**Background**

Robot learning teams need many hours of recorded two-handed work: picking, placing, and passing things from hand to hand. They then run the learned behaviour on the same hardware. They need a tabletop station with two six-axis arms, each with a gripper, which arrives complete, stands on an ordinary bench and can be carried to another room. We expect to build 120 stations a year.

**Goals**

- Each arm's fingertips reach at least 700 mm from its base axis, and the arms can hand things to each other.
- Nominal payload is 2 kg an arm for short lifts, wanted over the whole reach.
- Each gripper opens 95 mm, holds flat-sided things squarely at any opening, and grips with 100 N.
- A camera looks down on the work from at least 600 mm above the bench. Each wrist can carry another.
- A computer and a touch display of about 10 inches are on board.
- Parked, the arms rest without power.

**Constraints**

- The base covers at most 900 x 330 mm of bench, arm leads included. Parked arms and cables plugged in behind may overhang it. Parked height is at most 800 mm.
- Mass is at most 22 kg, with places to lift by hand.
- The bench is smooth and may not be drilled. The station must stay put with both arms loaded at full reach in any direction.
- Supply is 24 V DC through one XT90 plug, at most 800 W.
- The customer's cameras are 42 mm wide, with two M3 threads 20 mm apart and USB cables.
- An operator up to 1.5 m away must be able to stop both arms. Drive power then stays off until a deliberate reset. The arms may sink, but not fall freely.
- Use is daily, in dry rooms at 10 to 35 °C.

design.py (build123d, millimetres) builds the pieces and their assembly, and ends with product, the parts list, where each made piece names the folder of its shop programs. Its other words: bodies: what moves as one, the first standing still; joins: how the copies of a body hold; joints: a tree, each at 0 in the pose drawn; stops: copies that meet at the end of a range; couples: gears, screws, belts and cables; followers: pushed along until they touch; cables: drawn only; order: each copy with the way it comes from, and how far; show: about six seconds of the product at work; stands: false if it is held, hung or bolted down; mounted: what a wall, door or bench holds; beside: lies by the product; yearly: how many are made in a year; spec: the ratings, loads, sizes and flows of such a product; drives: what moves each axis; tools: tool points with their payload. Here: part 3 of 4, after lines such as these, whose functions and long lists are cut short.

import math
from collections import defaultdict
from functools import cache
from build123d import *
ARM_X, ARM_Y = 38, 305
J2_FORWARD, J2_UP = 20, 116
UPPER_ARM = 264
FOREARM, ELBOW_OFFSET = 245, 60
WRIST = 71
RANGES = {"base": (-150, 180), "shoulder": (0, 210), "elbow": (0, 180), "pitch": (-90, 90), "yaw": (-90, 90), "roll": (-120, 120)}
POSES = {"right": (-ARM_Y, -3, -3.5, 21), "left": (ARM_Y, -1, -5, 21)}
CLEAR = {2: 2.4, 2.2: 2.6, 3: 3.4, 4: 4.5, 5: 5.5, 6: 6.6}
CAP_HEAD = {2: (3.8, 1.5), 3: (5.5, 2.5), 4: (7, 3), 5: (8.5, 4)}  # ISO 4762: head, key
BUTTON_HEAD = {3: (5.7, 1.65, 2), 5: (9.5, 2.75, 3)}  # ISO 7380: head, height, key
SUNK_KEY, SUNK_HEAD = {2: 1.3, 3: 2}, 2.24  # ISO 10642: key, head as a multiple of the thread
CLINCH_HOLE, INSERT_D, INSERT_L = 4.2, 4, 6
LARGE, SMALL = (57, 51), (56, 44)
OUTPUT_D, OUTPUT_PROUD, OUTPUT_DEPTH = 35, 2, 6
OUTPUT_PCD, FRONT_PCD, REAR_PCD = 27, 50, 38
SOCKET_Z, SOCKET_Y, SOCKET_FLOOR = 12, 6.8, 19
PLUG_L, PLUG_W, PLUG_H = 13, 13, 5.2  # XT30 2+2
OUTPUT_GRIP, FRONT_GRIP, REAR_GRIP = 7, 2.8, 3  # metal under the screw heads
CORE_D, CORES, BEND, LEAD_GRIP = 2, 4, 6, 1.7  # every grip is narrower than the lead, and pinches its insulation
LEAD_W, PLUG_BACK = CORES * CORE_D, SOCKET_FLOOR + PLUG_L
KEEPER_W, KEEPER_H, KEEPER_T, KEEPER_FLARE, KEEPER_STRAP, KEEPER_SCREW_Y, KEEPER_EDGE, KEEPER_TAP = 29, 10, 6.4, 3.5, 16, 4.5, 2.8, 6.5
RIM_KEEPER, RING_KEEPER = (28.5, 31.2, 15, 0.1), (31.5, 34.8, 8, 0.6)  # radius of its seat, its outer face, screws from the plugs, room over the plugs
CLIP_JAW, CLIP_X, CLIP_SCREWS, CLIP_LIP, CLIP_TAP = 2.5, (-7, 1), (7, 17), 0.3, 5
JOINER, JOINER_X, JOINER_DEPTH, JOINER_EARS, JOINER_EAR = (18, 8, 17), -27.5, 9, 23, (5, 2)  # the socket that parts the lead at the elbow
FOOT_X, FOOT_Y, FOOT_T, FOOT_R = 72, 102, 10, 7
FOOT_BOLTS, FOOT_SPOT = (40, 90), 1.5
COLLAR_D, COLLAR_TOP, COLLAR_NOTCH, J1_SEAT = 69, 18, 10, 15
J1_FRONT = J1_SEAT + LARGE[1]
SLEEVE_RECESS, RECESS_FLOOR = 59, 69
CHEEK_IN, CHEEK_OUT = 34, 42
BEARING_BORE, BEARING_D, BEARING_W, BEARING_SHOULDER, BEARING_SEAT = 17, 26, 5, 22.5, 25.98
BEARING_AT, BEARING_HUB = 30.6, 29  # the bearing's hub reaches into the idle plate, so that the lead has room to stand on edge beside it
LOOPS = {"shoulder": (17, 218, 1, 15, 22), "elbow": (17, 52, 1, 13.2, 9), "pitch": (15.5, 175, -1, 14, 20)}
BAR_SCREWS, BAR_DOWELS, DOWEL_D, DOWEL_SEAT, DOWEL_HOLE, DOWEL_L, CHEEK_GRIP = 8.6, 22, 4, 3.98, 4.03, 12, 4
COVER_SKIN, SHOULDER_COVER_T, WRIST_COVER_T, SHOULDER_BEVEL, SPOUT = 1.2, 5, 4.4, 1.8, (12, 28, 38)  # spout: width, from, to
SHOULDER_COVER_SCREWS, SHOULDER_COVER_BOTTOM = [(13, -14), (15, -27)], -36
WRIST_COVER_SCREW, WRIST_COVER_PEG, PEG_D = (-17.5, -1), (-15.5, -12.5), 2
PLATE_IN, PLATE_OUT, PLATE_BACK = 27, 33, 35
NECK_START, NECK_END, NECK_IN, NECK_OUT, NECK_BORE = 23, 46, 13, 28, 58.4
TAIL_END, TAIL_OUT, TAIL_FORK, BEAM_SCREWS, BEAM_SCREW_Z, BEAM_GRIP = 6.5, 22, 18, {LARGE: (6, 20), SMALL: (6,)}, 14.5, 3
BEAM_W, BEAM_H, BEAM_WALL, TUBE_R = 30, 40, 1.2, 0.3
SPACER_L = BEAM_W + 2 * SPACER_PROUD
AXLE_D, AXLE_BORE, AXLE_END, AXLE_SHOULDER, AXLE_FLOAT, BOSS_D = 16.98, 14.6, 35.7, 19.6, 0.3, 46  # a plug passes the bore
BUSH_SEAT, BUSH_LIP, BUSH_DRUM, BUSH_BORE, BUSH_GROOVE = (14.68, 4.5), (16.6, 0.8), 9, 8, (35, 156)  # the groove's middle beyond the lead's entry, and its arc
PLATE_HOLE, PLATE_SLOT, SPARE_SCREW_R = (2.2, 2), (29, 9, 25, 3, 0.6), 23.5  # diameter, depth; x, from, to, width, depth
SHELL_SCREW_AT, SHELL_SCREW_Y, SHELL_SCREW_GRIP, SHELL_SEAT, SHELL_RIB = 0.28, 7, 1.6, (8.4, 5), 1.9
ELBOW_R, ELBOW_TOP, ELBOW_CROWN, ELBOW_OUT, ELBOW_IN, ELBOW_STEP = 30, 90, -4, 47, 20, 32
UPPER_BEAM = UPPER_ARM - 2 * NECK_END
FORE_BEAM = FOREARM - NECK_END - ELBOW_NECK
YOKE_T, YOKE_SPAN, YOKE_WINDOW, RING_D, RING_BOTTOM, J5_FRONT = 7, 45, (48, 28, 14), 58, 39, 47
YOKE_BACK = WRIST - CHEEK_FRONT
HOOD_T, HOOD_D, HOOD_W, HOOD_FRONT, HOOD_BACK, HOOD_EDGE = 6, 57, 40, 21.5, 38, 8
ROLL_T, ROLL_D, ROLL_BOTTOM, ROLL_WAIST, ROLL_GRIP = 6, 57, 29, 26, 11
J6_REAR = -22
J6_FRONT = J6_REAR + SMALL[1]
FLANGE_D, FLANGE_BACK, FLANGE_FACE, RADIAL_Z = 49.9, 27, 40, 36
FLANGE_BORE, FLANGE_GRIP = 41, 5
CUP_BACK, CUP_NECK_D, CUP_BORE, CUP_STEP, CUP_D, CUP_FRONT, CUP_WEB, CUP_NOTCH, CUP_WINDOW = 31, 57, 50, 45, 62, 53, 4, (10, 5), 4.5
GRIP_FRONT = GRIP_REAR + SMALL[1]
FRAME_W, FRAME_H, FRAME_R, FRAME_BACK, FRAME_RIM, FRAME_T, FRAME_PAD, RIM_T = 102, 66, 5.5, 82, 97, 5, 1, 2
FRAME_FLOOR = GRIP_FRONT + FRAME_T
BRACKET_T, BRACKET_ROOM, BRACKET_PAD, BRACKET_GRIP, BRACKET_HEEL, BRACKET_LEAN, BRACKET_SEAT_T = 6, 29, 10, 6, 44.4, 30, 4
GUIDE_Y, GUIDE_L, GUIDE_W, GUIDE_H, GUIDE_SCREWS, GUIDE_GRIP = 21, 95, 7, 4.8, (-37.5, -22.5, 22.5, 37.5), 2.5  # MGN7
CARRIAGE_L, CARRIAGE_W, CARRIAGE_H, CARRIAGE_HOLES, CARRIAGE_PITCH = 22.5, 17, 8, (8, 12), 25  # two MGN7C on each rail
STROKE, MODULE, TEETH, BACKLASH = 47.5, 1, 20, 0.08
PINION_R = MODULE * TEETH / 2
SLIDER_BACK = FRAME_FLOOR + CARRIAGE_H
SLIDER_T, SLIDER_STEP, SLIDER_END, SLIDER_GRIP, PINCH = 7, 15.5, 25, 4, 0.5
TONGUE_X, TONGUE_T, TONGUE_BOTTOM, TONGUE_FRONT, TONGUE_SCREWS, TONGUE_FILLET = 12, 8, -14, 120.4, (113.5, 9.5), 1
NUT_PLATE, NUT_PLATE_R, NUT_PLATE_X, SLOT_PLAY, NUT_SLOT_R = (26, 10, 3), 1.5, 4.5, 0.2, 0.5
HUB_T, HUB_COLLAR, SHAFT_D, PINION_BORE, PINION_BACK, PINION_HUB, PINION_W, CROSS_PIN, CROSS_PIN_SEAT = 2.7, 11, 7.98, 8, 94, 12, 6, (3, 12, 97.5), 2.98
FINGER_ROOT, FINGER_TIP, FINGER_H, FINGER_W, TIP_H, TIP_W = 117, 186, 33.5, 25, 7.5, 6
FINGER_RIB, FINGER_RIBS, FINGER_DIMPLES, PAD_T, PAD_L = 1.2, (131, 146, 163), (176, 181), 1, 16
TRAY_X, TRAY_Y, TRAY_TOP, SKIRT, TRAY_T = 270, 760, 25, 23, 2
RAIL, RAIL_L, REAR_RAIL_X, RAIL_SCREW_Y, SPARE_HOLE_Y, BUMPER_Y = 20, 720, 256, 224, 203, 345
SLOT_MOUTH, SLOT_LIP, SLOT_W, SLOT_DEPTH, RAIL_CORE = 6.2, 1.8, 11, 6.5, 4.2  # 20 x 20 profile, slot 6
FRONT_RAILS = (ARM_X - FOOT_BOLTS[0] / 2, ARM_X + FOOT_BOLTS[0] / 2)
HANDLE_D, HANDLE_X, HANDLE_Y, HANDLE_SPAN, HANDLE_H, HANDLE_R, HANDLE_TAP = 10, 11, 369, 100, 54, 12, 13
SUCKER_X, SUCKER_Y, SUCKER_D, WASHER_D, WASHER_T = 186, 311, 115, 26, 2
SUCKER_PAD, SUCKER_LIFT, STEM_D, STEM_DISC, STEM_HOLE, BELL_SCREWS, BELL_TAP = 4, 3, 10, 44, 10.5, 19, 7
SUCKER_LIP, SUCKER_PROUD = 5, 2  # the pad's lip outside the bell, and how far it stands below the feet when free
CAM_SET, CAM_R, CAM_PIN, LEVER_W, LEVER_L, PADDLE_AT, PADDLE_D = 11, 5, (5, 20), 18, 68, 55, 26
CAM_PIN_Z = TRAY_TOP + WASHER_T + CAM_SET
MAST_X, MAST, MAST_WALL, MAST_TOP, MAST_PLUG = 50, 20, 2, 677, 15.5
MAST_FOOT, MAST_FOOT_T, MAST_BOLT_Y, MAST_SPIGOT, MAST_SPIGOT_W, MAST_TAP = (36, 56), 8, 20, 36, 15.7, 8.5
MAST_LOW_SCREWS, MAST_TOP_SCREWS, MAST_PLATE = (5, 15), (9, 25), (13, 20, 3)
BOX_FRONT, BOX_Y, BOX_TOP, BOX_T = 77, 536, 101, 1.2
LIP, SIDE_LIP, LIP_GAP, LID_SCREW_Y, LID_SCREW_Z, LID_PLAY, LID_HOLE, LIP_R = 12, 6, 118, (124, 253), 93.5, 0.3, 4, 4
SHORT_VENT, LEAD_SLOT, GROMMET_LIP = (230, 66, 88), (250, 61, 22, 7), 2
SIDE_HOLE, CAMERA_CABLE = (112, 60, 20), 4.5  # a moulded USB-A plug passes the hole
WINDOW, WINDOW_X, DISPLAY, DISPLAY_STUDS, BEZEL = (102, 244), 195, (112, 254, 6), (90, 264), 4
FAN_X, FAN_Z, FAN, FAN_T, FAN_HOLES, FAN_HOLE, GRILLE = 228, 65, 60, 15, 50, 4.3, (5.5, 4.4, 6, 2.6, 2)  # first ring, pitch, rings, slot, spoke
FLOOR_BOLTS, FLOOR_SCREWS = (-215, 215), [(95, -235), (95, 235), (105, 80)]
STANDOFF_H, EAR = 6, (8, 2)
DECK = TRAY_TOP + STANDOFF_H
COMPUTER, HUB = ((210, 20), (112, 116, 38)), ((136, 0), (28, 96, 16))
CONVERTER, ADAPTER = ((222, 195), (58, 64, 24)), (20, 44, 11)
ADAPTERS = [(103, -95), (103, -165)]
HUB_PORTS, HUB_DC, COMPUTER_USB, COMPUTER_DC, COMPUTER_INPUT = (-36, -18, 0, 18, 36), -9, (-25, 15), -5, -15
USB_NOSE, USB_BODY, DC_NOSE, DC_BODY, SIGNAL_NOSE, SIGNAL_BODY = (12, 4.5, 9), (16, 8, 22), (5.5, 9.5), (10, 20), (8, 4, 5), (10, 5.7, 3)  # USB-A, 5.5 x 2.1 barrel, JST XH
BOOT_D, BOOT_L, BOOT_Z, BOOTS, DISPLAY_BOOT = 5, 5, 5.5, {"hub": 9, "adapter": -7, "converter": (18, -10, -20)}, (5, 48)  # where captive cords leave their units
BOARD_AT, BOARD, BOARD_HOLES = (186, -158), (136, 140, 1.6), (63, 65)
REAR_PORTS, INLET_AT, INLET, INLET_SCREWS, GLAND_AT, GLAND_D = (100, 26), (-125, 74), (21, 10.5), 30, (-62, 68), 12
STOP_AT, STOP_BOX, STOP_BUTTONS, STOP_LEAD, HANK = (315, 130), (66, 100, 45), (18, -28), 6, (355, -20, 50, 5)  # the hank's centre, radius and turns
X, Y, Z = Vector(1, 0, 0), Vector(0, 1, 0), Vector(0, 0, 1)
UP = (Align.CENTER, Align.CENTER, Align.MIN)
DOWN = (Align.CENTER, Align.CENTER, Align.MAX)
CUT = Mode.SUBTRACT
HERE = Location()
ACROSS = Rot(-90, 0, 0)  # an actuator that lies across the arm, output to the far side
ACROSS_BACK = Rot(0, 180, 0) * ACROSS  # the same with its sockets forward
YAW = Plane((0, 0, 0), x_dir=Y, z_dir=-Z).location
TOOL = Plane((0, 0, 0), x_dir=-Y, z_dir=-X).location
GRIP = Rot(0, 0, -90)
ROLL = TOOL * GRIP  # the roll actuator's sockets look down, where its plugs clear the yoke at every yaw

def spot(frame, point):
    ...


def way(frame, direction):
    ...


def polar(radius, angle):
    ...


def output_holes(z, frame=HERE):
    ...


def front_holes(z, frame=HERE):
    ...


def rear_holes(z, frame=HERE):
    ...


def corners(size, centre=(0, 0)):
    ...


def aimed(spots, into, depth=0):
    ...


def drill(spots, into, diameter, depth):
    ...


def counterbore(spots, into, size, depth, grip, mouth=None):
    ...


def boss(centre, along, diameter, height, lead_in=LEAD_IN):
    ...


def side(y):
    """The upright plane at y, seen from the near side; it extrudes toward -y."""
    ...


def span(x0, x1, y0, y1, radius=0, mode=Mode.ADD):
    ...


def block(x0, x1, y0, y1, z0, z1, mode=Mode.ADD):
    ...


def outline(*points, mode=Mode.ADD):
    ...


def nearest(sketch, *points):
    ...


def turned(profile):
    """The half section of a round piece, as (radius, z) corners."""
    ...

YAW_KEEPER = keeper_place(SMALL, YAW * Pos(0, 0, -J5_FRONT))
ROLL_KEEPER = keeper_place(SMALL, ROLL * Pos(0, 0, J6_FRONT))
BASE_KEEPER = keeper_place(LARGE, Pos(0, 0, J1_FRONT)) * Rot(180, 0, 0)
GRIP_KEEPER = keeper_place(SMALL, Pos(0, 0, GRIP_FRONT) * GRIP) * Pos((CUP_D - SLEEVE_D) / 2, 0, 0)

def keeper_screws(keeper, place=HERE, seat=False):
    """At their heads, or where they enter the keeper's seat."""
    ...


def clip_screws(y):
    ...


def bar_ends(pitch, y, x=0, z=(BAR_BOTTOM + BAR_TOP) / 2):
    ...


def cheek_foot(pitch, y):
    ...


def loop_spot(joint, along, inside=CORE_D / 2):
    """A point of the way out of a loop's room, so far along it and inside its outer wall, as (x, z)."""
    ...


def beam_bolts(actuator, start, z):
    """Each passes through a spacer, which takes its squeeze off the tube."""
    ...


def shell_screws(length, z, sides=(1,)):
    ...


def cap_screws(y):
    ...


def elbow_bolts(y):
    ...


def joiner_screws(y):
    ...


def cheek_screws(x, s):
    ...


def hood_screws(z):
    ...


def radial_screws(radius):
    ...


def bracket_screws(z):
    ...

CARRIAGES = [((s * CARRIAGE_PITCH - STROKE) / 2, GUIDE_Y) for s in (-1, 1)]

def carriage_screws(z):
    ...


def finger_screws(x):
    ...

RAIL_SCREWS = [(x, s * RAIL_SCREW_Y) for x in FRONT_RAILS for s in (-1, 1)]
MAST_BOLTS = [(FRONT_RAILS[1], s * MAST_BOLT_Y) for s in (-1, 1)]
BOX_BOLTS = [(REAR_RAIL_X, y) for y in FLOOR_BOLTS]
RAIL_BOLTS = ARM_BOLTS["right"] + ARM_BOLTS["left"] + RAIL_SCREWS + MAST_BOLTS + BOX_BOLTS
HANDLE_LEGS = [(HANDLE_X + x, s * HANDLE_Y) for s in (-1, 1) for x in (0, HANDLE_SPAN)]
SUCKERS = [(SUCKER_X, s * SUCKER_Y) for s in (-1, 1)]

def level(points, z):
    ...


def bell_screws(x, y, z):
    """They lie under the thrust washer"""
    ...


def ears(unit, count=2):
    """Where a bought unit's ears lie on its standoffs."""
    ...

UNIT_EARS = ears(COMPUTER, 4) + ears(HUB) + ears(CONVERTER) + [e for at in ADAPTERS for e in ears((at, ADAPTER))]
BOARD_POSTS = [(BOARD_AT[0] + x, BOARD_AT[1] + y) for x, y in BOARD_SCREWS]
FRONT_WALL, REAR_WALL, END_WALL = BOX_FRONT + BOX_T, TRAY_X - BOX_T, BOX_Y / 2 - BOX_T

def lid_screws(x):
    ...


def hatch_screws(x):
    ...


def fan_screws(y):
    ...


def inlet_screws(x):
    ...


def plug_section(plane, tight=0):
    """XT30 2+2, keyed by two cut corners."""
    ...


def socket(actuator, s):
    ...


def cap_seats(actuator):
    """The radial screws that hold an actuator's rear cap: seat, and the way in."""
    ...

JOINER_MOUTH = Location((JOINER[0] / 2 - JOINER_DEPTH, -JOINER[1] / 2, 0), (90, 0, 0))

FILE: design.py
@cache
def make_lead_socket():
    """Its mouth looks along x, and its two ears lie on y = 0."""
    (length, thick, wide), (ear, ear_t) = JOINER, JOINER_EAR
    with BuildPart() as part:
        block(-length / 2, length / 2, -thick, 0, -wide / 2, wide / 2)
        with BuildSketch(side(0)):
            SlotCenterToCenter(JOINER_EARS, ear, rotation=90)
            with GridLocations(0, JOINER_EARS, 1, 2):
                Circle(CLEAR[2] / 2, mode=CUT)
        extrude(amount=ear_t)
        extrude(plug_section(Plane.YZ).moved(JOINER_MOUTH), amount=length, mode=CUT)
    return part.part


def guide_section(play):
    half = [(GUIDE_W / 2, 0), (GUIDE_W / 2, 2.6), (GUIDE_W / 2 - 0.7, 3.3), (GUIDE_W / 2, 4), (GUIDE_W / 2, GUIDE_H + play)]
    with BuildSketch(Plane.YZ) as sketch:
        outline(*[(y + play, z) for y, z in half], *[(-y - play, z) for y, z in half[::-1]])
    return sketch.sketch


@cache
def make_guide_rail():
    with BuildPart() as part:
        extrude(guide_section(0), amount=GUIDE_L / 2, both=True)
        counterbore([(15 * k - 37.5, 0, GUIDE_H) for k in range(6)], -Z, 2, GUIDE_H, GUIDE_GRIP)
    return part.part


@cache
def make_guide_carriage():
    with BuildPart() as part:
        block(-CARRIAGE_L / 2, CARRIAGE_L / 2, -CARRIAGE_W / 2, CARRIAGE_W / 2, 1.5, CARRIAGE_H)
        extrude(guide_section(0.04), amount=GUIDE_L / 2, both=True, mode=CUT)
        drill(level(corners(CARRIAGE_HOLES), CARRIAGE_H), -Z, 2, 2.8)
    return part.part


def ring(outer, inner, height):
    with BuildPart() as part:
        Cylinder(outer / 2, height, align=UP)
        Cylinder(inner / 2, height, align=UP, mode=CUT)
    return part.part

@cache
def make_bearing_inner_ring():
    return ring(19.9, BEARING_BORE, BEARING_W)


@cache
def make_bearing_outer_ring():
    return ring(BEARING_D, 20, BEARING_W)


def key_socket(top, key, depth):
    with BuildSketch(Plane.XY.offset(top)) as sketch:
        RegularPolygon(key / 2, 6, major_radius=False)
    extrude(sketch.sketch, amount=-depth, mode=CUT)


@cache
def make_cap_screw(size, length):
    with BuildPart() as part:
        boss((0, 0, 0), -Z, size, length, 0.12 * size)
        boss((0, 0, 0), Z, CAP_HEAD[size][0], size, 0.08 * size)
        key_socket(size, CAP_HEAD[size][1], 0.55 * size)
    return part.part


@cache
def make_button_screw(size, length):
    head, height, key = BUTTON_HEAD[size]
    with BuildPart() as part:
        with BuildSketch(Plane.XZ):
            with BuildLine():
                Polyline((0.66 * key, height), (0, height), (0, 0), (head / 2, 0), (head / 2, 0.15 * height))
                RadiusArc((head / 2, 0.15 * height), (0.66 * key, height), -0.6 * head)
            make_face()
        revolve(axis=Axis.Z)
        boss((0, 0, 0), -Z, size, length, 0.12 * size)
        key_socket(height, key, 0.65 * height)
    return part.part


@cache
def make_sunk_screw(size, length):
    head = SUNK_HEAD * size
    with BuildPart() as part:
        boss((0, 0, 0), -Z, size, length, 0.1 * size)
        Cone(size / 2, head / 2, (head - size) / 2, align=DOWN)
        key_socket(0, SUNK_KEY[size], 0.4 * size)
    return part.part


@cache
def make_tapping_screw():
    with BuildPart() as part:
        revolve(turned([(0, -6.5), (0.2, -6.5), (1.1, -4.7), (1.1, 0), (2.1, 0), (2.1, 1), (1.4, 1.8), (0, 1.8)]), Axis.Z)
        with Locations((0, 0, 1.8)):
            Box(2, 0.5, 1, align=DOWN, mode=CUT)
            Box(0.5, 2, 1, align=DOWN, mode=CUT)
    return part.part


@cache
def make_nut(size, across, height):
    with BuildPart() as part:
        with BuildSketch():
            RegularPolygon(across / 2, 6, major_radius=False)
            Circle(size / 2, mode=CUT)
        extrude(amount=height)
    return part.part


@cache
def make_clinch_nut():
    with BuildPart() as part:
        add(ring(6.3, 3, 1.5))
        with Locations((0, 0, -0.9)):
            add(ring(CLINCH_HOLE, 3, 0.9))
    return part.part


@cache
def make_standoff():
    return ring(CLINCH_HOLE, 3, STANDOFF_H)


@cache
def make_insert():
    with BuildPart() as part:
        Cylinder(INSERT_D / 2, INSERT_L, align=DOWN)
        Cylinder(1.5, INSERT_L, align=DOWN, mode=CUT)
    return part.part


@cache
def make_pin(diameter, length):
    with BuildPart() as part:
        Cylinder(diameter / 2, length, align=UP)
        chamfer(part.edges().filter_by(GeomType.CIRCLE), diameter / 10)
    return part.part


@cache
def make_t_nut():
    half = [(2.9, -0.3), (2.9, -SLOT_LIP), (5.2, -SLOT_LIP), (5.2, -3.3), (3.2, -5.3)]
    with BuildPart() as part:
        with BuildSketch(Plane.XZ):
            outline(*half, *[(-x, z) for x, z in half[::-1]])
        extrude(amount=5, both=True)
        block(-2.9, 2.9, 5, 8, -5.3, -0.3)
        drill([(0, 0, 0)], -Z, 5, SLOT_DEPTH)
        with Locations((0, 5.5, 1.6 - SLOT_DEPTH)):  # the sprung ball presses on the slot's floor, so the nut stays where it is set
            Sphere(1.6)
    return part.part


@cache
def make_rubber_foot():
    with BuildPart() as part:
        Cone(8.4, 10, 3, align=DOWN)
    return part.part


@cache
def make_suction_cup():
    """The rubber pad, with its middle drawn up off the bench and its lip pressed flat by the station's weight."""
    r, disc, t, lift, rim = SUCKER_D / 2, STEM_DISC / 2, SUCKER_PAD, SUCKER_LIFT, SUCKER_D / 2 - SUCKER_LIP
    with BuildPart() as part:
        revolve(turned([(0, lift), (disc, lift), (rim - 3, 0), (r, 0), (r, 1), (rim, t), (rim - 3, t), (disc, lift + t), (0, lift + t)]), Axis.Z)
    return part.part


@cache
def make_cup_bell():
    """It holds the pad's rim down, and guides the stem."""
    r, top, guide = SUCKER_D / 2 - SUCKER_LIP, TRAY_TOP - TRAY_T, STEM_D / 2 + 0.1
    outside = [(r, SUCKER_PAD), (r, 7), (r - 6, 14), (r - 16, top - 2), (r - 22, top), (guide, top)]
    inside = [(guide, 13), (13, 13), (13, top - 3), (r - 23, top - 3), (r - 17, top - 5), (r - 8, 12), (r - 3, SUCKER_PAD)]
    with BuildPart() as part:
        revolve(turned(outside + inside), Axis.Z)
        drill(bell_screws(0, 0, top), -Z, 3, BELL_TAP)
    return part.part


@cache
def make_cup_stem():
    """Its disc is bonded to the pad."""
    bottom = SUCKER_LIFT + SUCKER_PAD
    with BuildPart() as part:
        boss((0, 0, bottom), Z, STEM_DISC, 2)
        boss((0, 0, bottom), Z, STEM_D, CAM_PIN_Z - bottom, 0)
        with Locations((0, 0, CAM_PIN_Z)):
            Sphere(STEM_D / 2)
        drill([(0, -STEM_D, CAM_PIN_Z)], Y, CAM_PIN[0] - 0.04, 2 * STEM_D)
    return part.part


@cache
def make_thrust_washer():
    return ring(WASHER_D, STEM_HOLE, WASHER_T)


@cache
def make_cam_lever():
    """About its pin. Upright it stands on its back; laid down it rolls over the cam's corner, lifts the stem, and stays on its flat, past centre."""
    back, wall = SUCKER_LIFT - CAM_SET, STEM_D / 2 + 0.05
    with BuildPart() as part:
        with BuildSketch(Plane.XZ) as profile:
            with BuildLine():
                Polyline((back, 0), (back, -CAM_SET), (7, -CAM_SET))
                Spline((7, -CAM_SET), (24, -6), (44, -4.5), (LEVER_L, -6))
                Line((LEVER_L, -6), (LEVER_L, -1))
                Spline((LEVER_L, -1), (48, 3.5), (22, 4.5), (0, 7))
                RadiusArc((0, 7), (back, 0), back)
            make_face()
            fillet(nearest(profile, (back, -CAM_SET)), CAM_R)
        extrude(amount=PADDLE_D / 2, both=True)
        with BuildSketch():
            span(back, PADDLE_AT, -LEVER_W / 2, LEVER_W / 2)
            with Locations((PADDLE_AT, 0)):
                Circle(PADDLE_D / 2)
        extrude(amount=CAM_SET, both=True, mode=Mode.INTERSECT)
        block(back, wall, -STEM_HOLE / 2, STEM_HOLE / 2, -CAM_SET, wall, CUT)  # the pocket's front and its roof meet the stem at the two ends of the swing
        block(back, back / 2, -STEM_HOLE / 2, STEM_HOLE / 2, 0, CAM_SET, CUT)
        with Locations((PADDLE_AT + 1, 0, 20.5)):  # the thumb's dimple
            Sphere(20, mode=CUT)
        boss((31, 0, -3), -Z, 5, 6.5, 1)
        drill([(0, -LEVER_W, 0)], Y, CAM_PIN[0] + 0.1, 2 * LEVER_W)
    return part.part


@cache
def make_grommet():
    length, width = LEAD_SLOT[2:]
    with BuildPart() as part:
        for x0, x1, grow in ((-1.2, 0, GROMMET_LIP), (0, BOX_T, 0), (BOX_T, BOX_T + 1.2, GROMMET_LIP)):
            with BuildSketch(Plane.YZ.offset(x0)):
                SlotOverall(length + grow, width + grow, rotation=90)
                SlotOverall(LEAD_W, CORE_D, rotation=90, mode=CUT)
            extrude(amount=x1 - x0)
    return part.part


@cache
def make_camera_grommet():
    r, lip, cable = SIDE_HOLE[2] / 2, (SIDE_HOLE[2] + GROMMET_LIP) / 2, CAMERA_CABLE / 2
    with BuildPart() as part:
        revolve(turned([(cable, -1.5), (lip, -1.5), (lip, 0), (r, 0), (r, BOX_T), (lip, BOX_T), (lip, BOX_T + 1.5), (cable, BOX_T + 1.5)]), Axis.Z)
    return part.part


def eared_unit(size, count=2, boots=()):
    """boots: the x and the end at which each captive cord leaves."""
    with BuildPart() as part:
        with BuildSketch():
            RectangleRounded(*size[:2], 3)
        extrude(amount=size[2])
        for x, y in ears(((0, 0), size), count):
            block(x - EAR[0] / 2, x + EAR[0] / 2, y - EAR[0] / 2, y + EAR[0] / 2, 0, EAR[1])
        drill(level(ears(((0, 0), size), count), 0), Z, CLEAR[3], EAR[1])
        for x, s in boots:
            boss((x, 0, BOOT_Z), Y * s, BOOT_D, size[1] / 2 + BOOT_L)
    return part.part


def mouth(size, outward, along):
    """A socket in a unit's side, at half its height; its z looks outward."""
    across = Y if outward.X else X
    return Plane(Vector(outward.X * size[0], outward.Y * size[1], size[2]) / 2 + across * along, x_dir=across, z_dir=outward).location


def sockets(nose, *mouths):
    with Locations(*mouths):
        Box(*nose, align=DOWN, mode=CUT)


@cache
def make_computer():
    size = COMPUTER[1]
    with BuildPart() as part:
        add(eared_unit(size, 4))
        sockets(USB_NOSE, *[mouth(size, X, y) for y in (-36, -18)], *[mouth(size, Y, x) for x in COMPUTER_USB])
        sockets((14, 4.6, 9), mouth(size, X, 4))  # HDMI
        sockets((12, 9, 14), mouth(size, X, 30))  # RJ45
        sockets(SIGNAL_NOSE, mouth(size, -Y, COMPUTER_INPUT))
        drill([mouth(size, Y, COMPUTER_DC).position], -Y, *DC_NOSE)
    return part.part


@cache
def make_usb_hub():
    with BuildPart() as part:
        add(eared_unit(HUB[1], 2, [(BOOTS["hub"], 1)]))
        sockets(USB_NOSE, *[mouth(HUB[1], -X, y) for y in HUB_PORTS])
        drill([mouth(HUB[1], Y, HUB_DC).position], -Y, *DC_NOSE)
    return part.part


@cache
def make_converter():
    with BuildPart() as part:
        add(eared_unit(CONVERTER[1], 2, [(x, -1) for x in BOOTS["converter"]]))
        with Locations((0, 0, CONVERTER[1][2])):
            with GridLocations(7, 0, 7, 1):
                Box(4, CONVERTER[1][1], 12, mode=CUT)
    return part.part


CAN_SOCKET = Pos(0, -ADAPTER[1] / 3, ADAPTER[2])


@cache
def make_can_adapter():
    with BuildPart() as part:
        add(eared_unit(ADAPTER, 2, [(BOOTS["adapter"], 1)]))
        sockets(SIGNAL_NOSE, CAN_SOCKET)
    return part.part


@cache
def make_flat_plug(nose, body):
    with BuildPart() as part:
        Box(nose[0] + 0.04, nose[1] + 0.04, nose[2], align=DOWN)
        with BuildSketch():
            RectangleRounded(*body[:2], 1.5)
        extrude(amount=body[2])
    return part.part


@cache
def make_dc_plug():
    with BuildPart() as part:
        boss((0, 0, 0), -Z, DC_NOSE[0] + 0.04, DC_NOSE[1])
        boss((0, 0, 0), Z, *DC_BODY, 2)
    return part.part


@cache
def make_display():
    with BuildPart() as part:
        Box(*DISPLAY, align=DOWN)
        for x, y in corners(DISPLAY_STUDS):
            block(x - 5, x + 5, y - 5, y + 5, -EAR[1], 0)
        drill(level(corners(DISPLAY_STUDS), 0), -Z, CLEAR[3], EAR[1])
        boss((*DISPLAY_BOOT, -DISPLAY[2]), -Z, BOOT_D, BOOT_L)
    return part.part


@cache
def make_display_glass():
    with BuildPart() as part:
        Box(WINDOW[0] - 2 * BEZEL, WINDOW[1] - 2 * BEZEL, 0.7, align=UP)
    return part.part


@cache
def make_fan():
    with BuildPart() as part:
        with BuildSketch():
            RectangleRounded(FAN, FAN, 4)
            Circle(FAN / 2 - 1.2, mode=CUT)
            with Locations(*corners((FAN_HOLES, FAN_HOLES))):
                Circle(FAN_HOLE / 2, mode=CUT)
        extrude(amount=FAN_T)
        with Locations((0, 0, 1)):
            Cylinder(12, FAN_T - 1, align=UP)
        with Locations((0, 0, FAN_T)):
            Box(FAN - 1, 3, 1.5, align=DOWN)
            Box(3, FAN - 1, 1.5, align=DOWN)
        with Locations(*[Rot(0, 0, 360 * k / 7) * Location((19, 0, FAN_T / 2 - 1), (35, 0, 0)) for k in range(7)]):
            Box(16, 12, 1)
    return part.part


@cache
def make_power_inlet():
    with BuildPart() as part:
        with BuildSketch():
            RectangleRounded(INLET_SCREWS + 9, 17, 4)
        extrude(amount=-5)
        with BuildSketch(Plane.XY.offset(-14)):
            RectangleRounded(*INLET, 1)
        extrude(amount=17)
        block(-9.3, 9.3, -4, 4, -4, 3, CUT)
        for s in (-1, 1):
            boss((s * 5.5, 0, -4), Z, 4.5, 6)
            drill([(s * INLET_SCREWS / 2, 0, 0)], -Z, 3, 5)
    return part.part


@cache
def make_gland():
    with BuildPart() as part:
        revolve(turned([(0, -8), (GLAND_D / 2, -8), (GLAND_D / 2, 5.5), (8.35, 5.5), (8.35, 16.5), (6, 22), (0, 22)]), Axis.Z)
        with BuildSketch():
            RegularPolygon(15 / 2, 6, major_radius=False)
        extrude(amount=3.5)
        drill([(0, 0, -8)], Z, STOP_LEAD + 0.2, 30)
    return part.part


@cache
def make_stop_box():
    with BuildPart() as part:
        with BuildSketch():
            RectangleRounded(*STOP_BOX[:2], 8)
        extrude(amount=STOP_BOX[2])
        fillet(part.faces().sort_by(Axis.Z)[-1].edges(), 3)
        boss((0, -STOP_BOX[1] / 2, 12), -Y, 14, 12, 2)
    return part.part


@cache
def make_stop_button():
    with BuildPart() as part:
        revolve(turned([(0, 0), (11, 0), (11, 5), (7, 5), (7, 11), (15, 12), (15, 17), (11, 20), (0, 21)]), Axis.Z)
    return part.part


@cache
def make_reset_button():
    with BuildPart() as part:
        revolve(turned([(0, 0), (9, 0), (9, 5), (7, 5), (7, 4), (0, 4)]), Axis.Z)
    return part.part


# ---- Where every copy lies, and how it gets there
places, bodies, joins = defaultdict(list), defaultdict(list), []
joints, couples, followers, stops, drives, tools = [], [], [], [], [], []
links = {}


def listed(vector):
    return [round(v, 5) + 0.0 for v in vector]


class Link:
    """A rigid body with a frame of its own; pieces are placed and assembled in that frame."""

    def __init__(self, body, frame):
        self.body, self.frame = body, frame

    def at(self, place):
        return Link(self.body, self.frame * place)

    def fit(self, piece, place=HERE):
        places[piece].append(self.frame * place)
        bodies[self.body].append(f"{piece}-{len(places[piece])}")
        return bodies[self.body][-1]

    def step(self, copies, source, travel):
        return {"put": copies, "from": listed(way(self.frame, source)), "travel": travel}

    def put(self, piece, source, travel, *where):
        return self.step([self.fit(piece, place) for place in where or [HERE]], source, travel)

    def screw(self, piece, spots, into, depth=0):
        """Screws, nuts and pins whose seat lies at a depth under each spot."""
        return self.put(piece, -into, float(piece.rpartition("x")[2]) + 10 if "x" in piece else 8, *aimed(spots, -into, -depth))

    def hinge(self, name, moves, axis, **more):
        joints.append({"name": name, "type": "hinge", "on": self.body, "moves": moves.body, "at": listed(moves.frame.position), "axis": listed(way(moves.frame, axis)), **more})


def join(step, other, kind):
    joins.extend([copy, other, kind] for copy in step["put"])
    return step


def name(step):
    return step["put"][0]


def group(title, steps, link, source, travel):
    return [{"group": title, "steps": steps}, link.step(["@" + title], source, travel)]


def actuator(joint, size, case, output, source, travel):
    """A servo actuator whose case is on one link and whose output is on the next, with its rear cap's screws."""
    title = "Large actuator" if size == LARGE else "Small actuator"
    pair = [case.fit(title), output.fit(title + " output")]
    rated, peak, speed = (9, 27, 215) if size == LARGE else (3, 7, 720)
    drives.append({"joint": joint, "by": pair, "rated": rated, "peak": peak, "speed": speed, "brake": False})
    # the rear cap's screws come fitted in the bought actuator
    steps = [case.step(pair, Z, 10), *[case.screw("Bright screw M3x4", [at], into) for at, into in cap_seats(size)]]
    links[joint + " actuator"] = (case, size, pair[0])
    return group(joint + " actuator", steps, case, source, travel)


def plugs(joint, sides=(-1, 1)):
    case, size, copy = links[joint + " actuator"]
    # the plugs are moulded on the leads, hold by their contacts' spring and pull out by hand
    return join(case.put("Lead plug", X, 12, *[socket(size, s) for s in sides]), copy, "press")


def keep_plugs(link, piece, sizes, place):
    at = link.at(place)
    return [at.put(piece, X, 10), at.screw("Sunk screw M2x6", keeper_screws(sizes), -X)]


def idle_cheek(title, piece, link, axle_link):
    """An idle cheek with its bearing pressed in; the lead's free plug is passed through it, and it slides onto the hollow axle, where the inner ring floats."""
    seat = Location((0, -BEARING_AT, 0), (90, 0, 0))
    cheek = link.put(piece, -Y, 10)
    outer, inner = link.fit("Bearing outer ring", seat), axle_link.fit("Bearing inner ring", seat)
    joins.append([outer, name(cheek), "press"])
    return group(title, [cheek, link.step([outer, inner], Y, 25)], link, -Y, 30)


def end_housing(joint, size, tube, case, output, shrouded=False):
    """The two side plates at one end of a beam, with the actuator between them."""
    plates = "Large" if size == LARGE else "Small"
    motor, driven = case.at(Pos(0, 0, PLATE_IN)), output.at(Pos(0, 0, PLATE_IN))
    drive_side = [case.put(plates + " drive plate", Z, 10), *actuator(joint, size, motor, driven, -Z, 30), case.screw("Cap screw M3x8", front_holes(PLATE_IN + FRONT_GRIP), -Z)]
    spacers = join(case.put("Beam spacer", Z, 45, *[Pos(at) for at in beam_bolts(size, NECK_END, -SPACER_L / 2)]), name(tube), "press")
    # the beam's lead is drawn through the tube, and plugged in while the idle side is still open
    steps = [spacers, *group(joint + " drive side", drive_side, case, Z, 70), plugs(joint)]
    links[joint + " plate"] = name(drive_side[0])
    if shrouded:
        steps.append(case.put("Shoulder shroud", -Z, 60))
    # the loop's lead is drawn through the hollow axle by its free plug, and the bush is pressed in beside it
    idle = case.put(plates + " idle plate", -Z, 30)
    bush = join(case.put("Cable bush", -Z, 12, Location((0, 0, -AXLE_END), (0, 0, -BUSH_GROOVE[0] * LOOPS[joint.split()[1]][2]))), name(idle), "press")
    steps += [idle, bush, case.screw("Cap screw M3x8", rear_holes(-size[1] - REAR_GRIP, Pos(0, 0, PLATE_IN)), Z), case.screw("Cap screw M4x40", beam_bolts(size, NECK_END, -BEAM_W / 2 - BEAM_GRIP), Z)]
    return steps


def covers(piece, middle, beam_length):
    steps = []
    for half in (middle, middle.at(Rot(0, 0, 180))):
        steps += [half.put(piece, Y, 40), half.screw("Tapping screw 2.2x6.5", shell_screws(beam_length, BEAM_H / 2 + SHELL_SCREW_GRIP), -Z)]
    return steps


def gripper_steps(arm, gripper, opening):
    """The driver's current limit holds the grip to 100 N, 2 N m; slider, guide and finger also bear the 350 N of a stall at peak torque."""
    motor = gripper.at(Pos(0, 0, GRIP_FRONT) * GRIP)
    turn = Rot(0, 0, -math.degrees(opening / PINION_R))
    pinion = Link(f"{arm} pinion", gripper.frame * turn)
    steps = [gripper.put("Gripper cup", Z, 10), *actuator(f"{arm} grip", SMALL, motor, pinion.at(Pos(0, 0, GRIP_FRONT)), Z, 20)]
    steps += [gripper.screw("Sunk screw M3x8", rear_holes(FLANGE_FACE), Z)]
    frame = gripper.put("Gripper frame", Z, 25)
    steps += [frame, gripper.screw("Sunk screw M3x10", front_holes(FRAME_FLOOR, GRIP), -Z)]
    steps += [gripper.put("Camera bracket", -Z, 15), gripper.screw("Cap screw M3x10", bracket_screws(GRIP_FRONT + FRAME_PAD - BRACKET_GRIP), Z)]
    hub, wheel = pinion.put("Pinion hub", Z, 25), pinion.put("Pinion", Z, 20)
    pin = join(pinion.put("Cross pin", X, 15, Location((-CROSS_PIN[1] / 2, 0, CROSS_PIN[2]), (0, 90, 0))), name(wheel), "press")
    steps += [hub, pinion.screw("Sunk screw M3x8", output_holes(GRIP_FRONT + OUTPUT_PROUD + HUB_T), -Z), wheel, pin]
    degrees = math.degrees(1 / PINION_R)
    gripper.hinge(f"{arm} grip", pinion, -Z, range=[round(-opening * degrees, 2), round((STROKE - opening) * degrees, 2)])
    fingers = []
    for title, half in (("near", gripper), ("far", gripper.at(Rot(0, 0, 180)))):
        jaw = Link(f"{arm} {title} finger", half.frame * Pos(opening, 0, 0))
        guide = [half.fit("Guide rail", Pos(0, GUIDE_Y, FRAME_FLOOR)), *[jaw.fit("Guide carriage", Pos(*at, FRAME_FLOOR)) for at in CARRIAGES]]
        steps.append(half.step(guide, Z, 20))
        for s in (-1, 1):  # the carriages are slid away from the pair of screws that goes in
            screws = half.screw("Cap screw M2x6", [(x, GUIDE_Y, FRAME_FLOOR + GUIDE_GRIP) for x in GUIDE_SCREWS if s * x > 0], -Z)
            steps.append({**screws, "aside": {carriage: listed(way(half.frame, X * (-s * CARRIAGE_L / 2))) for carriage in guide[1:]}})
        fingers.append((title, jaw))
    for title, jaw in fingers:
        slider = jaw.put("Rack slider", Z, 25)
        steps += [slider, jaw.screw("Cap screw M2x6", carriage_screws(SLIDER_BACK + SLIDER_GRIP), -Z)]
        joints.append({"name": jaw.body, "type": "slide", "on": gripper.body, "moves": jaw.body, "at": listed(spot(jaw.frame, (0, GUIDE_Y, SLIDER_BACK))), "axis": listed(way(jaw.frame, X)), "range": [-opening, STROKE - opening]})
        couples.append({"follows": jaw.body, "drive": f"{arm} grip", "ratio": round(1 / degrees, 6), "between": [name(slider), name(wheel)]})
        stops.append({"joint": jaw.body, "at": STROKE - opening, "between": [name(slider), name(frame)]})
    for title, jaw in fingers:
        finger = jaw.put("Finger", Z, 10)
        fittings = [jaw.put("Nut plate", -Z, 15, Plane.YZ.offset(NUT_PLATE_X).location * Pos(0, TONGUE_SCREWS[0])), join(jaw.put("Finger pad", -X, 5, Plane.YZ.location), name(finger), "glue")]
        steps += [*group(jaw.body, [finger, *fittings], jaw, Z, 25), jaw.screw("Button screw M3x16", finger_screws(TONGUE_X + TONGUE_T), -X)]
    pads = [f"Finger pad-{len(places['Finger pad']) - k}" for k in (1, 0)]  # closing ends on the pads, so that thin things are pinched
    stops.extend({"joint": jaw.body, "at": -opening, "between": pads[::s]} for s, (_, jaw) in zip((1, -1), fingers))
    # 2 kg is the nominal payload, and a short-time load: within 600 mm of the shoulder it asks 26 N m at most of the 27 peak;
    # at full stretch it asks 30, which the shoulder doesn't hold. Pointing outward, the empty arm stays at the rated 9 N m out to about 350 mm
    tools.append({"on": name(frame), "at": listed(spot(gripper.frame, (0, 0, FINGER_TIP - PAD_L / 2))), "payload_kg": 2})
    return steps

def arm_steps(arm):
    """Every screw that goes into an actuator or a milled piece is set with medium threadlocker."""
    y, base_angle, pitch, opening = POSES[arm]
    base = Link("frame", Pos(ARM_X, y, TRAY_TOP))
    shoulder = Link(f"{arm} shoulder", base.frame * Rot(0, 0, base_angle))
    upper = Link(f"{arm} upper arm", shoulder.frame * Pos(-J2_FORWARD, 0, J2_UP))
    fore = Link(f"{arm} forearm", upper.frame * Pos(UPPER_ARM, 0, 0))
    fore_end = fore.at(Pos(-FOREARM, 0, ELBOW_OFFSET))
    wrist = Link(f"{arm} wrist", fore_end.frame * Rot(0, pitch, 0))
    yoke = wrist.at(Pos(-WRIST, 0, 0))
    hand = Link(f"{arm} roll link", yoke.frame)
    gripper = Link(f"{arm} gripper", hand.frame * TOOL)
    fork, upper_end = shoulder.at(Pos(-J2_FORWARD, 0, J2_UP)), upper.at(Pos(UPPER_ARM, 0, 0))
    links[arm] = dict(base=base, fork=fork, upper=upper, upper_end=upper_end, fore=fore, fore_end=fore_end, wrist=wrist, yoke=yoke, hand=hand, gripper=gripper)
    chain = [("base", base, shoulder, Z, base_angle), ("shoulder", shoulder, upper, -Y, 0), ("elbow", upper, fore, Y, 0), ("pitch", fore, wrist, Y, pitch), ("yaw", wrist, hand, Z, 0), ("roll", hand, gripper, Z, 0)]
    for title, on, moves, axis, drawn in chain:
        on.hinge(f"{arm} {title}", moves, axis, range=[end - drawn for end in RANGES[title]])

    # the foot is bolted down while nothing stands over its bolts, and the arm is then built up on it
    foot = [base.put("Foot plate", Z, 10), *actuator(f"{arm} base", LARGE, base.at(Pos(0, 0, J1_FRONT)), shoulder.at(Pos(0, 0, J1_FRONT)), Z, 20)]
    foot += [base.put("Base sleeve", Z, 70), base.screw("Sunk screw M3x8", front_holes(RECESS_FLOOR), -Z), base.screw("Cap screw M3x8", rear_holes(J1_SEAT - REAR_GRIP), Z)]
    steps = [*group(f"{arm} foot", foot, base, Z, 80), base.screw("Cap screw M5x16", level(corners(FOOT_BOLTS), FOOT_T - FOOT_SPOT), -Z)]
    bar = shoulder.put("Shoulder bar", Z, 15)
    steps += [bar, shoulder.screw("Cap screw M3x12", output_holes(J1_FRONT + OUTPUT_PROUD + OUTPUT_GRIP), -Z)]
    steps += [join(shoulder.put("Dowel pin", Y * s, 10, *aimed(bar_ends(BAR_DOWELS, s * (CHEEK_IN - DOWEL_L / 2)), Y * s)), name(bar), "press") for s in (-1, 1)]
    steps += [fork.put("Shoulder drive cheek", Y, 15), fork.screw("Cap screw M4x12", cheek_foot(BAR_SCREWS, CHEEK_IN + CHEEK_GRIP), -Y)]

    middle = upper.at(Pos(UPPER_ARM / 2, 0, 0))
    tube = middle.put("Upper arm beam", Z, 10)
    root = end_housing(f"{arm} shoulder", LARGE, tube, upper.at(ACROSS), fork.at(ACROSS), shrouded=True)
    tip = end_housing(f"{arm} elbow", LARGE, tube, upper_end.at(ACROSS_BACK), fore.at(ACROSS_BACK))
    root.append(upper.screw("Bright sunk screw M3x6", [(0, -PLATE_OUT, SPARE_SCREW_R)], Y))
    steps += group(upper.body, [tube, *root, *tip, *covers("Upper arm cover", middle, UPPER_BEAM)], upper, -Y, 90)
    stops.append({"joint": f"{arm} shoulder", "at": 0, "between": [links[f"{arm} shoulder plate"], name(bar)]})
    steps += [fork.screw("Cap screw M3x12", output_holes(PLATE_IN + OUTPUT_PROUD + OUTPUT_GRIP, ACROSS), -Y), *idle_cheek(f"{arm} shoulder cheek", "Shoulder idle cheek", fork, upper)]
    steps += [fork.screw("Cap screw M4x12", cheek_foot(BAR_SCREWS, -CHEEK_IN - CHEEK_GRIP), Y), fork.put("Shoulder cover", -Y, 15)]
    steps += [fork.screw("Sunk screw M2x10", [(x, -CHEEK_OUT - SHOULDER_COVER_T, z) for x, z in SHOULDER_COVER_SCREWS], Y)]
    steps += [plugs(f"{arm} base"), *keep_plugs(base, "Ring keeper", RING_KEEPER, BASE_KEEPER)]

    middle = fore_end.at(Pos(NECK_END + FORE_BEAM / 2, 0, 0))
    steps += [fore.put("Elbow drive plate", Y, 40), fore.screw("Cap screw M3x12", output_holes(PLATE_IN + OUTPUT_PROUD + OUTPUT_GRIP, ACROSS_BACK), -Y)]
    tube = middle.put("Forearm beam", Z, 10)
    spacers = join(fore.put("Beam spacer", Y, 45, *aimed(elbow_bolts(-SPACER_L / 2), Y)), name(tube), "press")
    tip = end_housing(f"{arm} pitch", SMALL, tube, fore_end.at(ACROSS), wrist.at(ACROSS))
    steps += group(fore.body, [tube, spacers, *tip], fore, -Y, 90)
    # the forearm's lead ends in a socket at the beam's mouth; the elbow's loop is a lead of its own, which is threaded through bearing and window and plugged in last
    joiner = fore.at(Pos(JOINER_X, NECK_IN, ELBOW_OFFSET))
    lead_socket = joiner.put("Lead socket", X, 20)
    links[f"{arm} joiner"] = joiner.at(JOINER_MOUTH)
    steps += [lead_socket, fore.screw("Cap screw M2x6", joiner_screws(NECK_IN - JOINER_EAR[1]), Y)]
    steps += [*idle_cheek(f"{arm} elbow cheek", "Elbow idle plate", fore, upper_end), fore.screw("Cap screw M4x40", elbow_bolts(-BEAM_W / 2 - BEAM_GRIP), Y)]
    steps += [join(joiner.put("Lead plug", X, 12, JOINER_MOUTH), name(lead_socket), "press"), *covers("Forearm cover", middle, FORE_BEAM)]
    for s, cap in ((-1, "Elbow loop cap"), (1, "Elbow cap")):
        steps += [fore.put(cap, Y * s, 15, Plane((0, s * ELBOW_OUT, 0), x_dir=X if s < 0 else Z, z_dir=Y * s).location), fore.screw("Sunk screw M2x6", cap_screws(s * ELBOW_OUT), Y * -s)]

    steps += [wrist.put("Wrist drive cheek", Y, 15), wrist.screw("Cap screw M3x12", output_holes(PLATE_IN + OUTPUT_PROUD + OUTPUT_GRIP, ACROSS), -Y)]
    steps += [*idle_cheek(f"{arm} wrist cheek", "Wrist idle cheek", wrist, fore_end), wrist.put("Wrist cover", -Y, 15)]
    steps += [wrist.screw("Sunk screw M2x10", [(WRIST_COVER_SCREW[0], -CHEEK_OUT - WRIST_COVER_T, WRIST_COVER_SCREW[1])], Y)]
    yaw = YAW * Pos(0, 0, -J5_FRONT)
    head = [yoke.put("Wrist yoke", Z, 10), *actuator(f"{arm} yaw", SMALL, yoke.at(yaw), hand.at(yaw), -Z, 20), yoke.screw("Cap screw M3x8", front_holes(FRONT_GRIP - J5_FRONT, YAW), Z)]
    head += [yoke.put("Wrist hood", Z, 60), yoke.screw("Cap screw M3x8", hood_screws(J5_FRONT - FRONT_GRIP), Z), yoke.screw("Sunk screw M3x10", rear_holes(-J5_FRONT - SMALL[1] - HOOD_T, YAW), -Z)]
    head += [hand.put("Roll bracket", -Z, 70), hand.screw("Cap screw M3x16", output_holes(OUTPUT_PROUD + ROLL_GRIP - J5_FRONT, YAW), Z)]
    roll = ROLL * Pos(0, 0, J6_FRONT)
    head += [*actuator(f"{arm} roll", SMALL, hand.at(roll), gripper.at(Pos(0, 0, J6_FRONT)), Z, 50), hand.screw("Sunk screw M3x10", rear_holes(J6_REAR - ROLL_T, ROLL), -X), plugs(f"{arm} roll")]
    head += [*keep_plugs(hand, "Rim keeper", RIM_KEEPER, ROLL_KEEPER), hand.put("Lead clip", Y, 20), hand.screw("Sunk screw M2x6", clip_screws(OUTPUT_D / 2 + CLIP_JAW), -Y)]
    head += [hand.at(roll).screw("Cap screw M3x6", [(-FRONT_PCD / 2, 0, 0)], -Z)]  # its head is the roll's hard stop
    head += [gripper.put("Tool flange", Z, 15), gripper.screw("Cap screw M3x10", output_holes(J6_FRONT + OUTPUT_PROUD + FLANGE_GRIP), -Z)]
    steps += [*group(f"{arm} wrist", head, yoke, -X, 40), yoke.screw("Button screw M3x12", cheek_screws(YOKE_BACK - YOKE_T, -1) + cheek_screws(YOKE_BACK - YOKE_T, 1), X)]
    steps += [plugs(f"{arm} yaw"), *keep_plugs(yoke, "Rim keeper", RIM_KEEPER, YAW_KEEPER)]
    steps += group(gripper.body, gripper_steps(arm, gripper, opening), gripper, Z, 25)
    steps += [gripper.screw("Sunk screw M3x8", [at], into) for at, into in radial_screws(CUP_NECK_D / 2)]
    return steps + [plugs(f"{arm} grip", [1]), *keep_plugs(gripper, "Ring keeper", RING_KEEPER, GRIP_KEEPER)]


def sucker_steps(title, frame):
    """The lever draws the stem up, and with it the middle of the rubber pad, which is drawn in that state only"""
    stem, lever = Link(f"{title} cup stem", frame.frame), Link(f"{title} cup lever", frame.frame * Pos(0, 0, CAM_PIN_Z))
    pad, bell, rod = frame.fit("Suction cup"), frame.fit("Cup bell"), stem.fit("Cup stem")
    washer, cam = frame.put("Thrust washer", Z, 25, Pos(0, 0, TRAY_TOP)), lever.put("Cam lever", Z, 25)
    pin = join(stem.put("Cam pin", -Y, 25, *aimed([(0, -CAM_PIN[1] / 2, CAM_PIN_Z)], Y)), rod, "press")
    over_corner = math.hypot(CAM_SET - CAM_R, CAM_SET - SUCKER_LIFT - CAM_R) + CAM_R - CAM_SET
    joints.append({"name": stem.body, "type": "slide", "on": frame.body, "moves": stem.body, "at": listed(spot(frame.frame, (0, 0, TRAY_TOP))), "axis": listed(Z), "range": [-SUCKER_LIFT, round(over_corner, 2)]})
    stem.hinge(lever.body, lever, -Y, range=[0, 90], holds_by=[name(cam), name(washer)])
    followers.append({"joint": stem.body, "between": [name(cam), name(washer)], "toward": -1})
    stops.extend({"joint": lever.body, "at": end, "between": [name(cam), rod]} for end in (0, 90))
    return [frame.step([pad, bell, rod], -Z, 50), frame.screw("Sunk screw M3x8", bell_screws(0, 0, TRAY_TOP), -Z), washer, cam, pin]


def cord_plugs(frame, piece, unit, copy, *mouths):
    """Plugs in a bought unit's sockets; each cord leaves along its plug's z."""
    # the plugs hold by their contacts' spring and pull out by hand
    return join(frame.put(piece, way(mouths[0], Z), 12, *[Pos(*unit, DECK) * m for m in mouths]), copy, "press")


def station_steps():
    frame, under = Link("frame", HERE), TRAY_TOP - TRAY_T
    tray = frame.put("Tray", Z, 10)
    # clinch nuts, standoffs and studs are pressed in before powder coating, and their threads masked
    steps = [tray, join(frame.screw("Clinch nut", level(FLOOR_SCREWS, under), Z), name(tray), "press")]
    for x in (*FRONT_RAILS, REAR_RAIL_X):
        rail = frame.put("Slotted rail", Z, 10, Pos(x, 0, under - RAIL / 2))
        nuts = [frame.put("T-nut", Y, RAIL_L / 2 - y + 10, Pos(x, y, under)) for y in sorted(b[1] for b in RAIL_BOLTS if b[0] == x)]
        if x in (FRONT_RAILS[0], REAR_RAIL_X):  # a self-adhesive foot under each corner, with the suction cups between them
            nuts.append(join(frame.put("Rubber foot", -Z, 10, *[Pos(x, s * BUMPER_Y, under - RAIL) for s in (-1, 1)]), name(rail), "glue"))
        steps += group(f"rail at {x:g}", [rail, *nuts], frame, -Z, 30)
    steps += [frame.screw("Button screw M5x8", level(RAIL_SCREWS, TRAY_TOP), -Z)]
    steps += [frame.put("Handle", Z, 20, *[Pos(HANDLE_X, s * HANDLE_Y, TRAY_TOP) for s in (-1, 1)]), frame.screw("Cap screw M5x12", level(HANDLE_LEGS, under), Z)]
    for arm, at in zip(POSES, SUCKERS):
        steps += sucker_steps(arm, frame.at(Pos(*at, 0)))

    body = frame.put("Box body", Z, 10)
    box = [body, join(frame.put("Standoff", -Z, 10, *[Pos(*p, TRAY_TOP) for p in UNIT_EARS + BOARD_POSTS]), name(body), "press")]
    box += [join(frame.screw("Clinch nut", lid_screws(FRONT_WALL + BOX_T) + hatch_screws(FRONT_WALL + BOX_T), -X), name(body), "press")]
    box += [join(frame.screw("Clinch nut", lid_screws(REAR_WALL - BOX_T), X), name(body), "press")]
    box += [join(frame.put("Grommet", -X, 10, *[Pos(FRONT_WALL, s * LEAD_SLOT[0], LEAD_SLOT[1]) for s in (-1, 1)]), name(body), "snap")]
    box += [join(frame.put("Camera grommet", Y * s, 10, *aimed([(SIDE_HOLE[0], s * END_WALL, SIDE_HOLE[1])], Y * -s)), name(body), "snap") for s in (-1, 1)]
    steps += group("box", box, frame, Z, 30)
    steps += [frame.screw("Button screw M5x8", level(BOX_BOLTS, TRAY_TOP + BOX_T), -Z), frame.screw("Button screw M3x6", level(FLOOR_SCREWS, TRAY_TOP + BOX_T), -Z)]
    steps += [frame.put("Power board", Z, 80, Pos(*BOARD_AT, DECK)), frame.screw("Button screw M3x6", level(BOARD_POSTS, DECK + BOARD[2]), -Z)]
    steps += [frame.put(piece, Z, 80, Pos(*unit[0], DECK)) for piece, unit in (("Computer", COMPUTER), ("USB hub", HUB), ("Converter", CONVERTER))]
    steps += [frame.put("CAN adapter", Z, 80, *[Pos(*at, DECK) for at in ADAPTERS]), frame.screw("Button screw M3x6", level(UNIT_EARS, DECK + EAR[1]), -Z)]
    steps += [cord_plugs(frame, "USB plug", HUB[0], "USB hub-1", *[mouth(HUB[1], -X, y) for y in HUB_PORTS[:2]])]
    steps += [cord_plugs(frame, "USB plug", COMPUTER[0], "Computer-1", *[mouth(COMPUTER[1], Y, x) for x in COMPUTER_USB]), cord_plugs(frame, "DC plug", COMPUTER[0], "Computer-1", mouth(COMPUTER[1], Y, COMPUTER_DC))]
    steps += [cord_plugs(frame, "DC plug", HUB[0], "USB hub-1", mouth(HUB[1], Y, HUB_DC))]
    steps += [cord_plugs(frame, "Signal plug", at, f"CAN adapter-{k}", CAN_SOCKET) for k, at in enumerate(ADAPTERS, 1)]
    steps += [cord_plugs(frame, "Signal plug", COMPUTER[0], "Computer-1", mouth(COMPUTER[1], -Y, COMPUTER_INPUT))]
    steps += [frame.put("Fan", Y, 10, Location((FAN_X, BOX_T - END_WALL, FAN_Z), (-90, 0, 0))), frame.screw("Bright screw M3x20", fan_screws(-END_WALL), Y)]
    steps += [frame.screw("Nut", fan_screws(BOX_T + FAN_T - END_WALL), -Y)]
    rear = Plane((REAR_WALL, 0, 0), x_dir=Y, z_dir=X).location
    steps += [frame.put("Power inlet", -X, 10, rear * Pos(*INLET_AT, -BOX_T)), frame.screw("Button screw M3x6", inlet_screws(REAR_WALL), -X)]
    steps += [frame.put("Cable gland", X, 15, rear * Pos(*GLAND_AT, 0)), frame.put("Gland nut", -X, 15, rear * Pos(*GLAND_AT, -BOX_T - 6))]
    buttons = [frame.fit(piece, Pos(STOP_AT[0], STOP_AT[1] + y, STOP_BOX[2])) for piece, y in zip(("Stop button", "Reset button"), STOP_BUTTONS)]
    steps += [frame.step([frame.fit("Stop box", Pos(*STOP_AT, 0)), *buttons], Z, 20)]
    lid, ceiling, studs = frame.put("Box lid", Z, 10), BOX_TOP - BOX_T, corners(DISPLAY_STUDS, (WINDOW_X, 0))
    top = [lid, join(frame.put("Stud", Z, 15, *aimed(level(studs, BOX_TOP), -Z)), name(lid), "press")]
    top += [frame.step([frame.fit(piece, Pos(WINDOW_X, 0, ceiling)) for piece in ("Display", "Display glass")], -Z, 20), frame.screw("Nut", level(studs, ceiling - EAR[1]), Z)]
    steps += group("lid", top, frame, Z, 25)
    steps += [frame.screw("Button screw M3x6", lid_screws(BOX_FRONT - LID_PLAY), X), frame.screw("Button screw M3x6", lid_screws(TRAY_X + LID_PLAY), -X)]
    steps += [frame.put("Front cover", -X, 10, Plane.YZ.offset(BOX_FRONT).location), frame.screw("Button screw M3x6", hatch_screws(BOX_FRONT), X)]

    foot, top = frame.at(Pos(MAST_X, 0, TRAY_TOP)), frame.at(Pos(MAST_X, 0, MAST_TOP))
    steps += [foot.put("Mast foot", Z, 20), frame.screw("Cap screw M5x16", level(MAST_BOLTS, TRAY_TOP + MAST_FOOT_T), -Z), foot.put("Mast", Z, 50, Pos(0, 0, MAST_FOOT_T))]
    steps += [foot.put("Mast plate", -X, 10, Plane((-MAST / 2, 0, MAST_FOOT_T), x_dir=Z, z_dir=-X).location)]
    steps += [foot.screw("Sunk screw M3x12", [(-MAST / 2 - MAST_PLATE[2], 0, MAST_FOOT_T + z) for z in MAST_LOW_SCREWS], X)]
    head = top.put("Mast head", Z, 10)
    # the knurled inserts are melted in, not pressed cold
    inserts = join(top.screw("Insert M3x6", [(0, -MAST_PLUG / 2, -z) for z in MAST_TOP_SCREWS], Y), name(head), "press")
    steps += [*group("mast head", [head, inserts], top, Z, 45), top.screw("Button screw M3x8", [(0, -MAST / 2, -z) for z in MAST_TOP_SCREWS], Y)]
    for arm in POSES:
        steps += arm_steps(arm)
    return steps


order = station_steps()

# ---- Cables
# 24 V, 40 A from two outside adapters on their parallel connector enters at the XT90 inlet and goes to the power board
#     on three 2.5 mm2 wires a pole, each to its own 23 A contact, which then carries 13.3 A at most.
#   Arm rails, 24 V 15 A each, which is all six axes at rated torque and speed at once: fuse, soft-start transistor, relay, and a four-core flat lead
#     (plus, minus, CAN high, CAN low; 1.3 mm2) to J1, and on through J2 to J6 to the gripper. The drivers step the rail down, so peak torque at low speed draws less.
#     The lead is parted at a socket in the elbow. Every length that moves is gripped at both ends, so that no plug is pulled or levered.
#     Each actuator holds its own driver and both encoders; none has a brake. The gripper's actuator terminates the far end of the bus.
#     A chopper on each rail burns braking energy above 27.5 V.
#   Stop button: normally closed, it drops a self-holding relay, and with it both the transistor and the relay of each rail; only the reset button brings them back.
#     A dropped relay shorts its rail through 1 ohm, so the motors damp the arm as it sinks. The computer stays on and reads the stop at its digital input.
#   Auxiliary rail, 24 V 3 A: fuse, relay coils, fan (0.07 A) and converter. Converter, 12 V 5 A: computer (3 A) and hub (0.6 A).
#   USB, 5 V 0.9 A from the computer: display (0.8 A); the hub takes only data from it.
#   USB, 5 V from the hub's own regulator, 0.9 A a port: two CAN adapters (0.08 A each) and three cameras (0.31 A each); each adapter's pair joins its arm's lead on the board.
cables = []
CORE_PLACES = [(k - (CORES - 1) / 2) * CORE_D for k in range(CORES)]
CHANNEL_Y, BORE_TURN = 25.1, [(0, 0, 90), (2.7, 6.4, 45), (6.7, 8.9, 20), (12.5, 9.8, 0)]  # the lead's turn along an axle's bore: advance, rise, slope
LOOP_Y = CHANNEL_Y + BEND + BORE_TURN[-1][1]
# The shoulder's loop, 104 long, lies round 647 degrees when wound and 390 when open, for a range of 210; the elbow's, 107 long, round 661 and 400, for 180;
# the pitch's, 112 long, round 730 and 490, for 180. No loop bends tighter than the bush's R6.5, and none is twisted
# joint: how much its loop grows in a turn, and over how many degrees it runs out to the wall; shoulder and elbow are wound up when the arm is folded
LOOP_LAYS = {"shoulder": (2.3, 120), "elbow": (2.3, 120), "pitch": (4.6, 120)}


def flat(link, place, heading, across):
    """The cores side by side at one point of a lead's way, each as (link, place, heading)."""
    heading = Vector(heading).normalized()
    across = heading.cross(Vector(across)).cross(heading).normalized()
    return [(link, Vector(place) + across * u, heading) for u in CORE_PLACES]


def on(link, *points):
    return [flat(link, *point) for point in points]


def flat_lead(*points):
    rows = []
    for point in points:
        row = [(link.body, spot(link.frame, place), way(link.frame, heading)) for link, place, heading in point]
        crossed = rows and (row[-1][1] - row[0][1]).dot(rows[-1][-1][1] - rows[-1][0][1]) < 0
        rows.append(row[::-1] if crossed else row)
    for core in zip(*rows):
        cables.append({"d": CORE_D, "finish": "black rubber", "through": [[body, listed(place), listed(heading)] for body, place, heading in core]})


def backward(points):
    return [[(link, place, -heading) for link, place, heading in point] for point in points[::-1]]


def out_of(joint, s, kept=False):
    """From an actuator's plug; kept: and on through its keeper's grip."""
    case, size, _ = links[joint + " actuator"]
    return on(case, *[(socket(size, s).position + X * (PLUG_L + more), X, Y) for more in ((0, KEEPER_T) if kept else (0,))])


def into_beam(joint, s):
    return [*out_of(joint, s), flat(links[joint + " actuator"][0], (NECK_END + 16, s * 2, -PLATE_IN - 2), X, Y)]


def radial(angle):
    return Vector(math.cos(math.radians(angle)), 0, math.sin(math.radians(angle)))


def in_way(title, cheek, along, y=LOOP_Y, twist=0):
    """The lead on its way out of a loop's room; twist turns it from on edge to flat."""
    (x, z), (_, angle, hand, *_) = loop_spot(title, along), LOOPS[title]
    return flat(cheek, (x, -y, z), radial(angle + 90 * hand), Y * math.cos(math.radians(twist)) + radial(angle) * math.sin(math.radians(twist)))


def through_axle(arm, title, s, plate, cheek):
    """From an actuator's plug round into the idle plate's channel, and with its cores parted up the axle's bore, where the bush pinches it.
    It then stands on edge as a clock spring, which winds on the bush and opens against the room's wall, and so takes the joint's whole turn in plain bending."""
    (room, end, hand, pinch, _), (growth, run_out), joint = LOOPS[title], LOOP_LAYS[title], f"{arm} {title}"
    plug, r = PLATE_IN + SOCKET_Z - links[joint + " actuator"][1][1], (AXLE_BORE - LEAD_GRIP) / 2

    def in_bore(advance, rise, slope):
        (forward, up), cores = polar(1, slope), []
        for u in CORE_PLACES:
            angle = 180 - hand * math.degrees((advance + u * up) / r)
            cores.append((plate, Vector(*polar(r, angle), u * forward - rise - BEND - CHANNEL_Y), Vector(*polar(forward, angle - 90 * hand), -up)))
        return cores

    turn = (plug + CHANNEL_Y) / 2
    inward = on(plate, ((PLUG_BACK + min(turn, 9), s * SOCKET_Y * 0.85, plug - turn), (0, -s * 0.2, -1), Y), ((PLUG_BACK, s * 3.8, -CHANNEL_Y), (-1, -s * 0.2, 0), Y),
                ((16, 0, -CHANNEL_Y), -X, Y), ((BEND - r + 0.8, 0, -CHANNEL_Y), -X, Y))
    climb = [in_bore(*point) for point in BORE_TURN]
    entry = spot(cheek.frame.inverse() * plate.frame, climb[-1][0][1])
    start = math.degrees(math.atan2(entry.Z, entry.X))
    sweep, drum = 360 + (end - start) * hand % 360, r + 0.15

    def coil(angle):
        t = max(0, 1 - (sweep - angle) / run_out)
        return radial(start + hand * angle) * (drum + growth * angle / 360 + (room - CORE_D / 2 - drum - growth * sweep / 360) * t * t * (3 - 2 * t)) - Y * LOOP_Y

    loop = on(cheek, *[(coil(a), coil(a + 1) - coil(a - 1), Y) for a in (sweep * k / 14 for k in range(1, 14))])
    return [*out_of(joint, s), *inward, *climb, *loop, in_way(title, cheek, 0)]
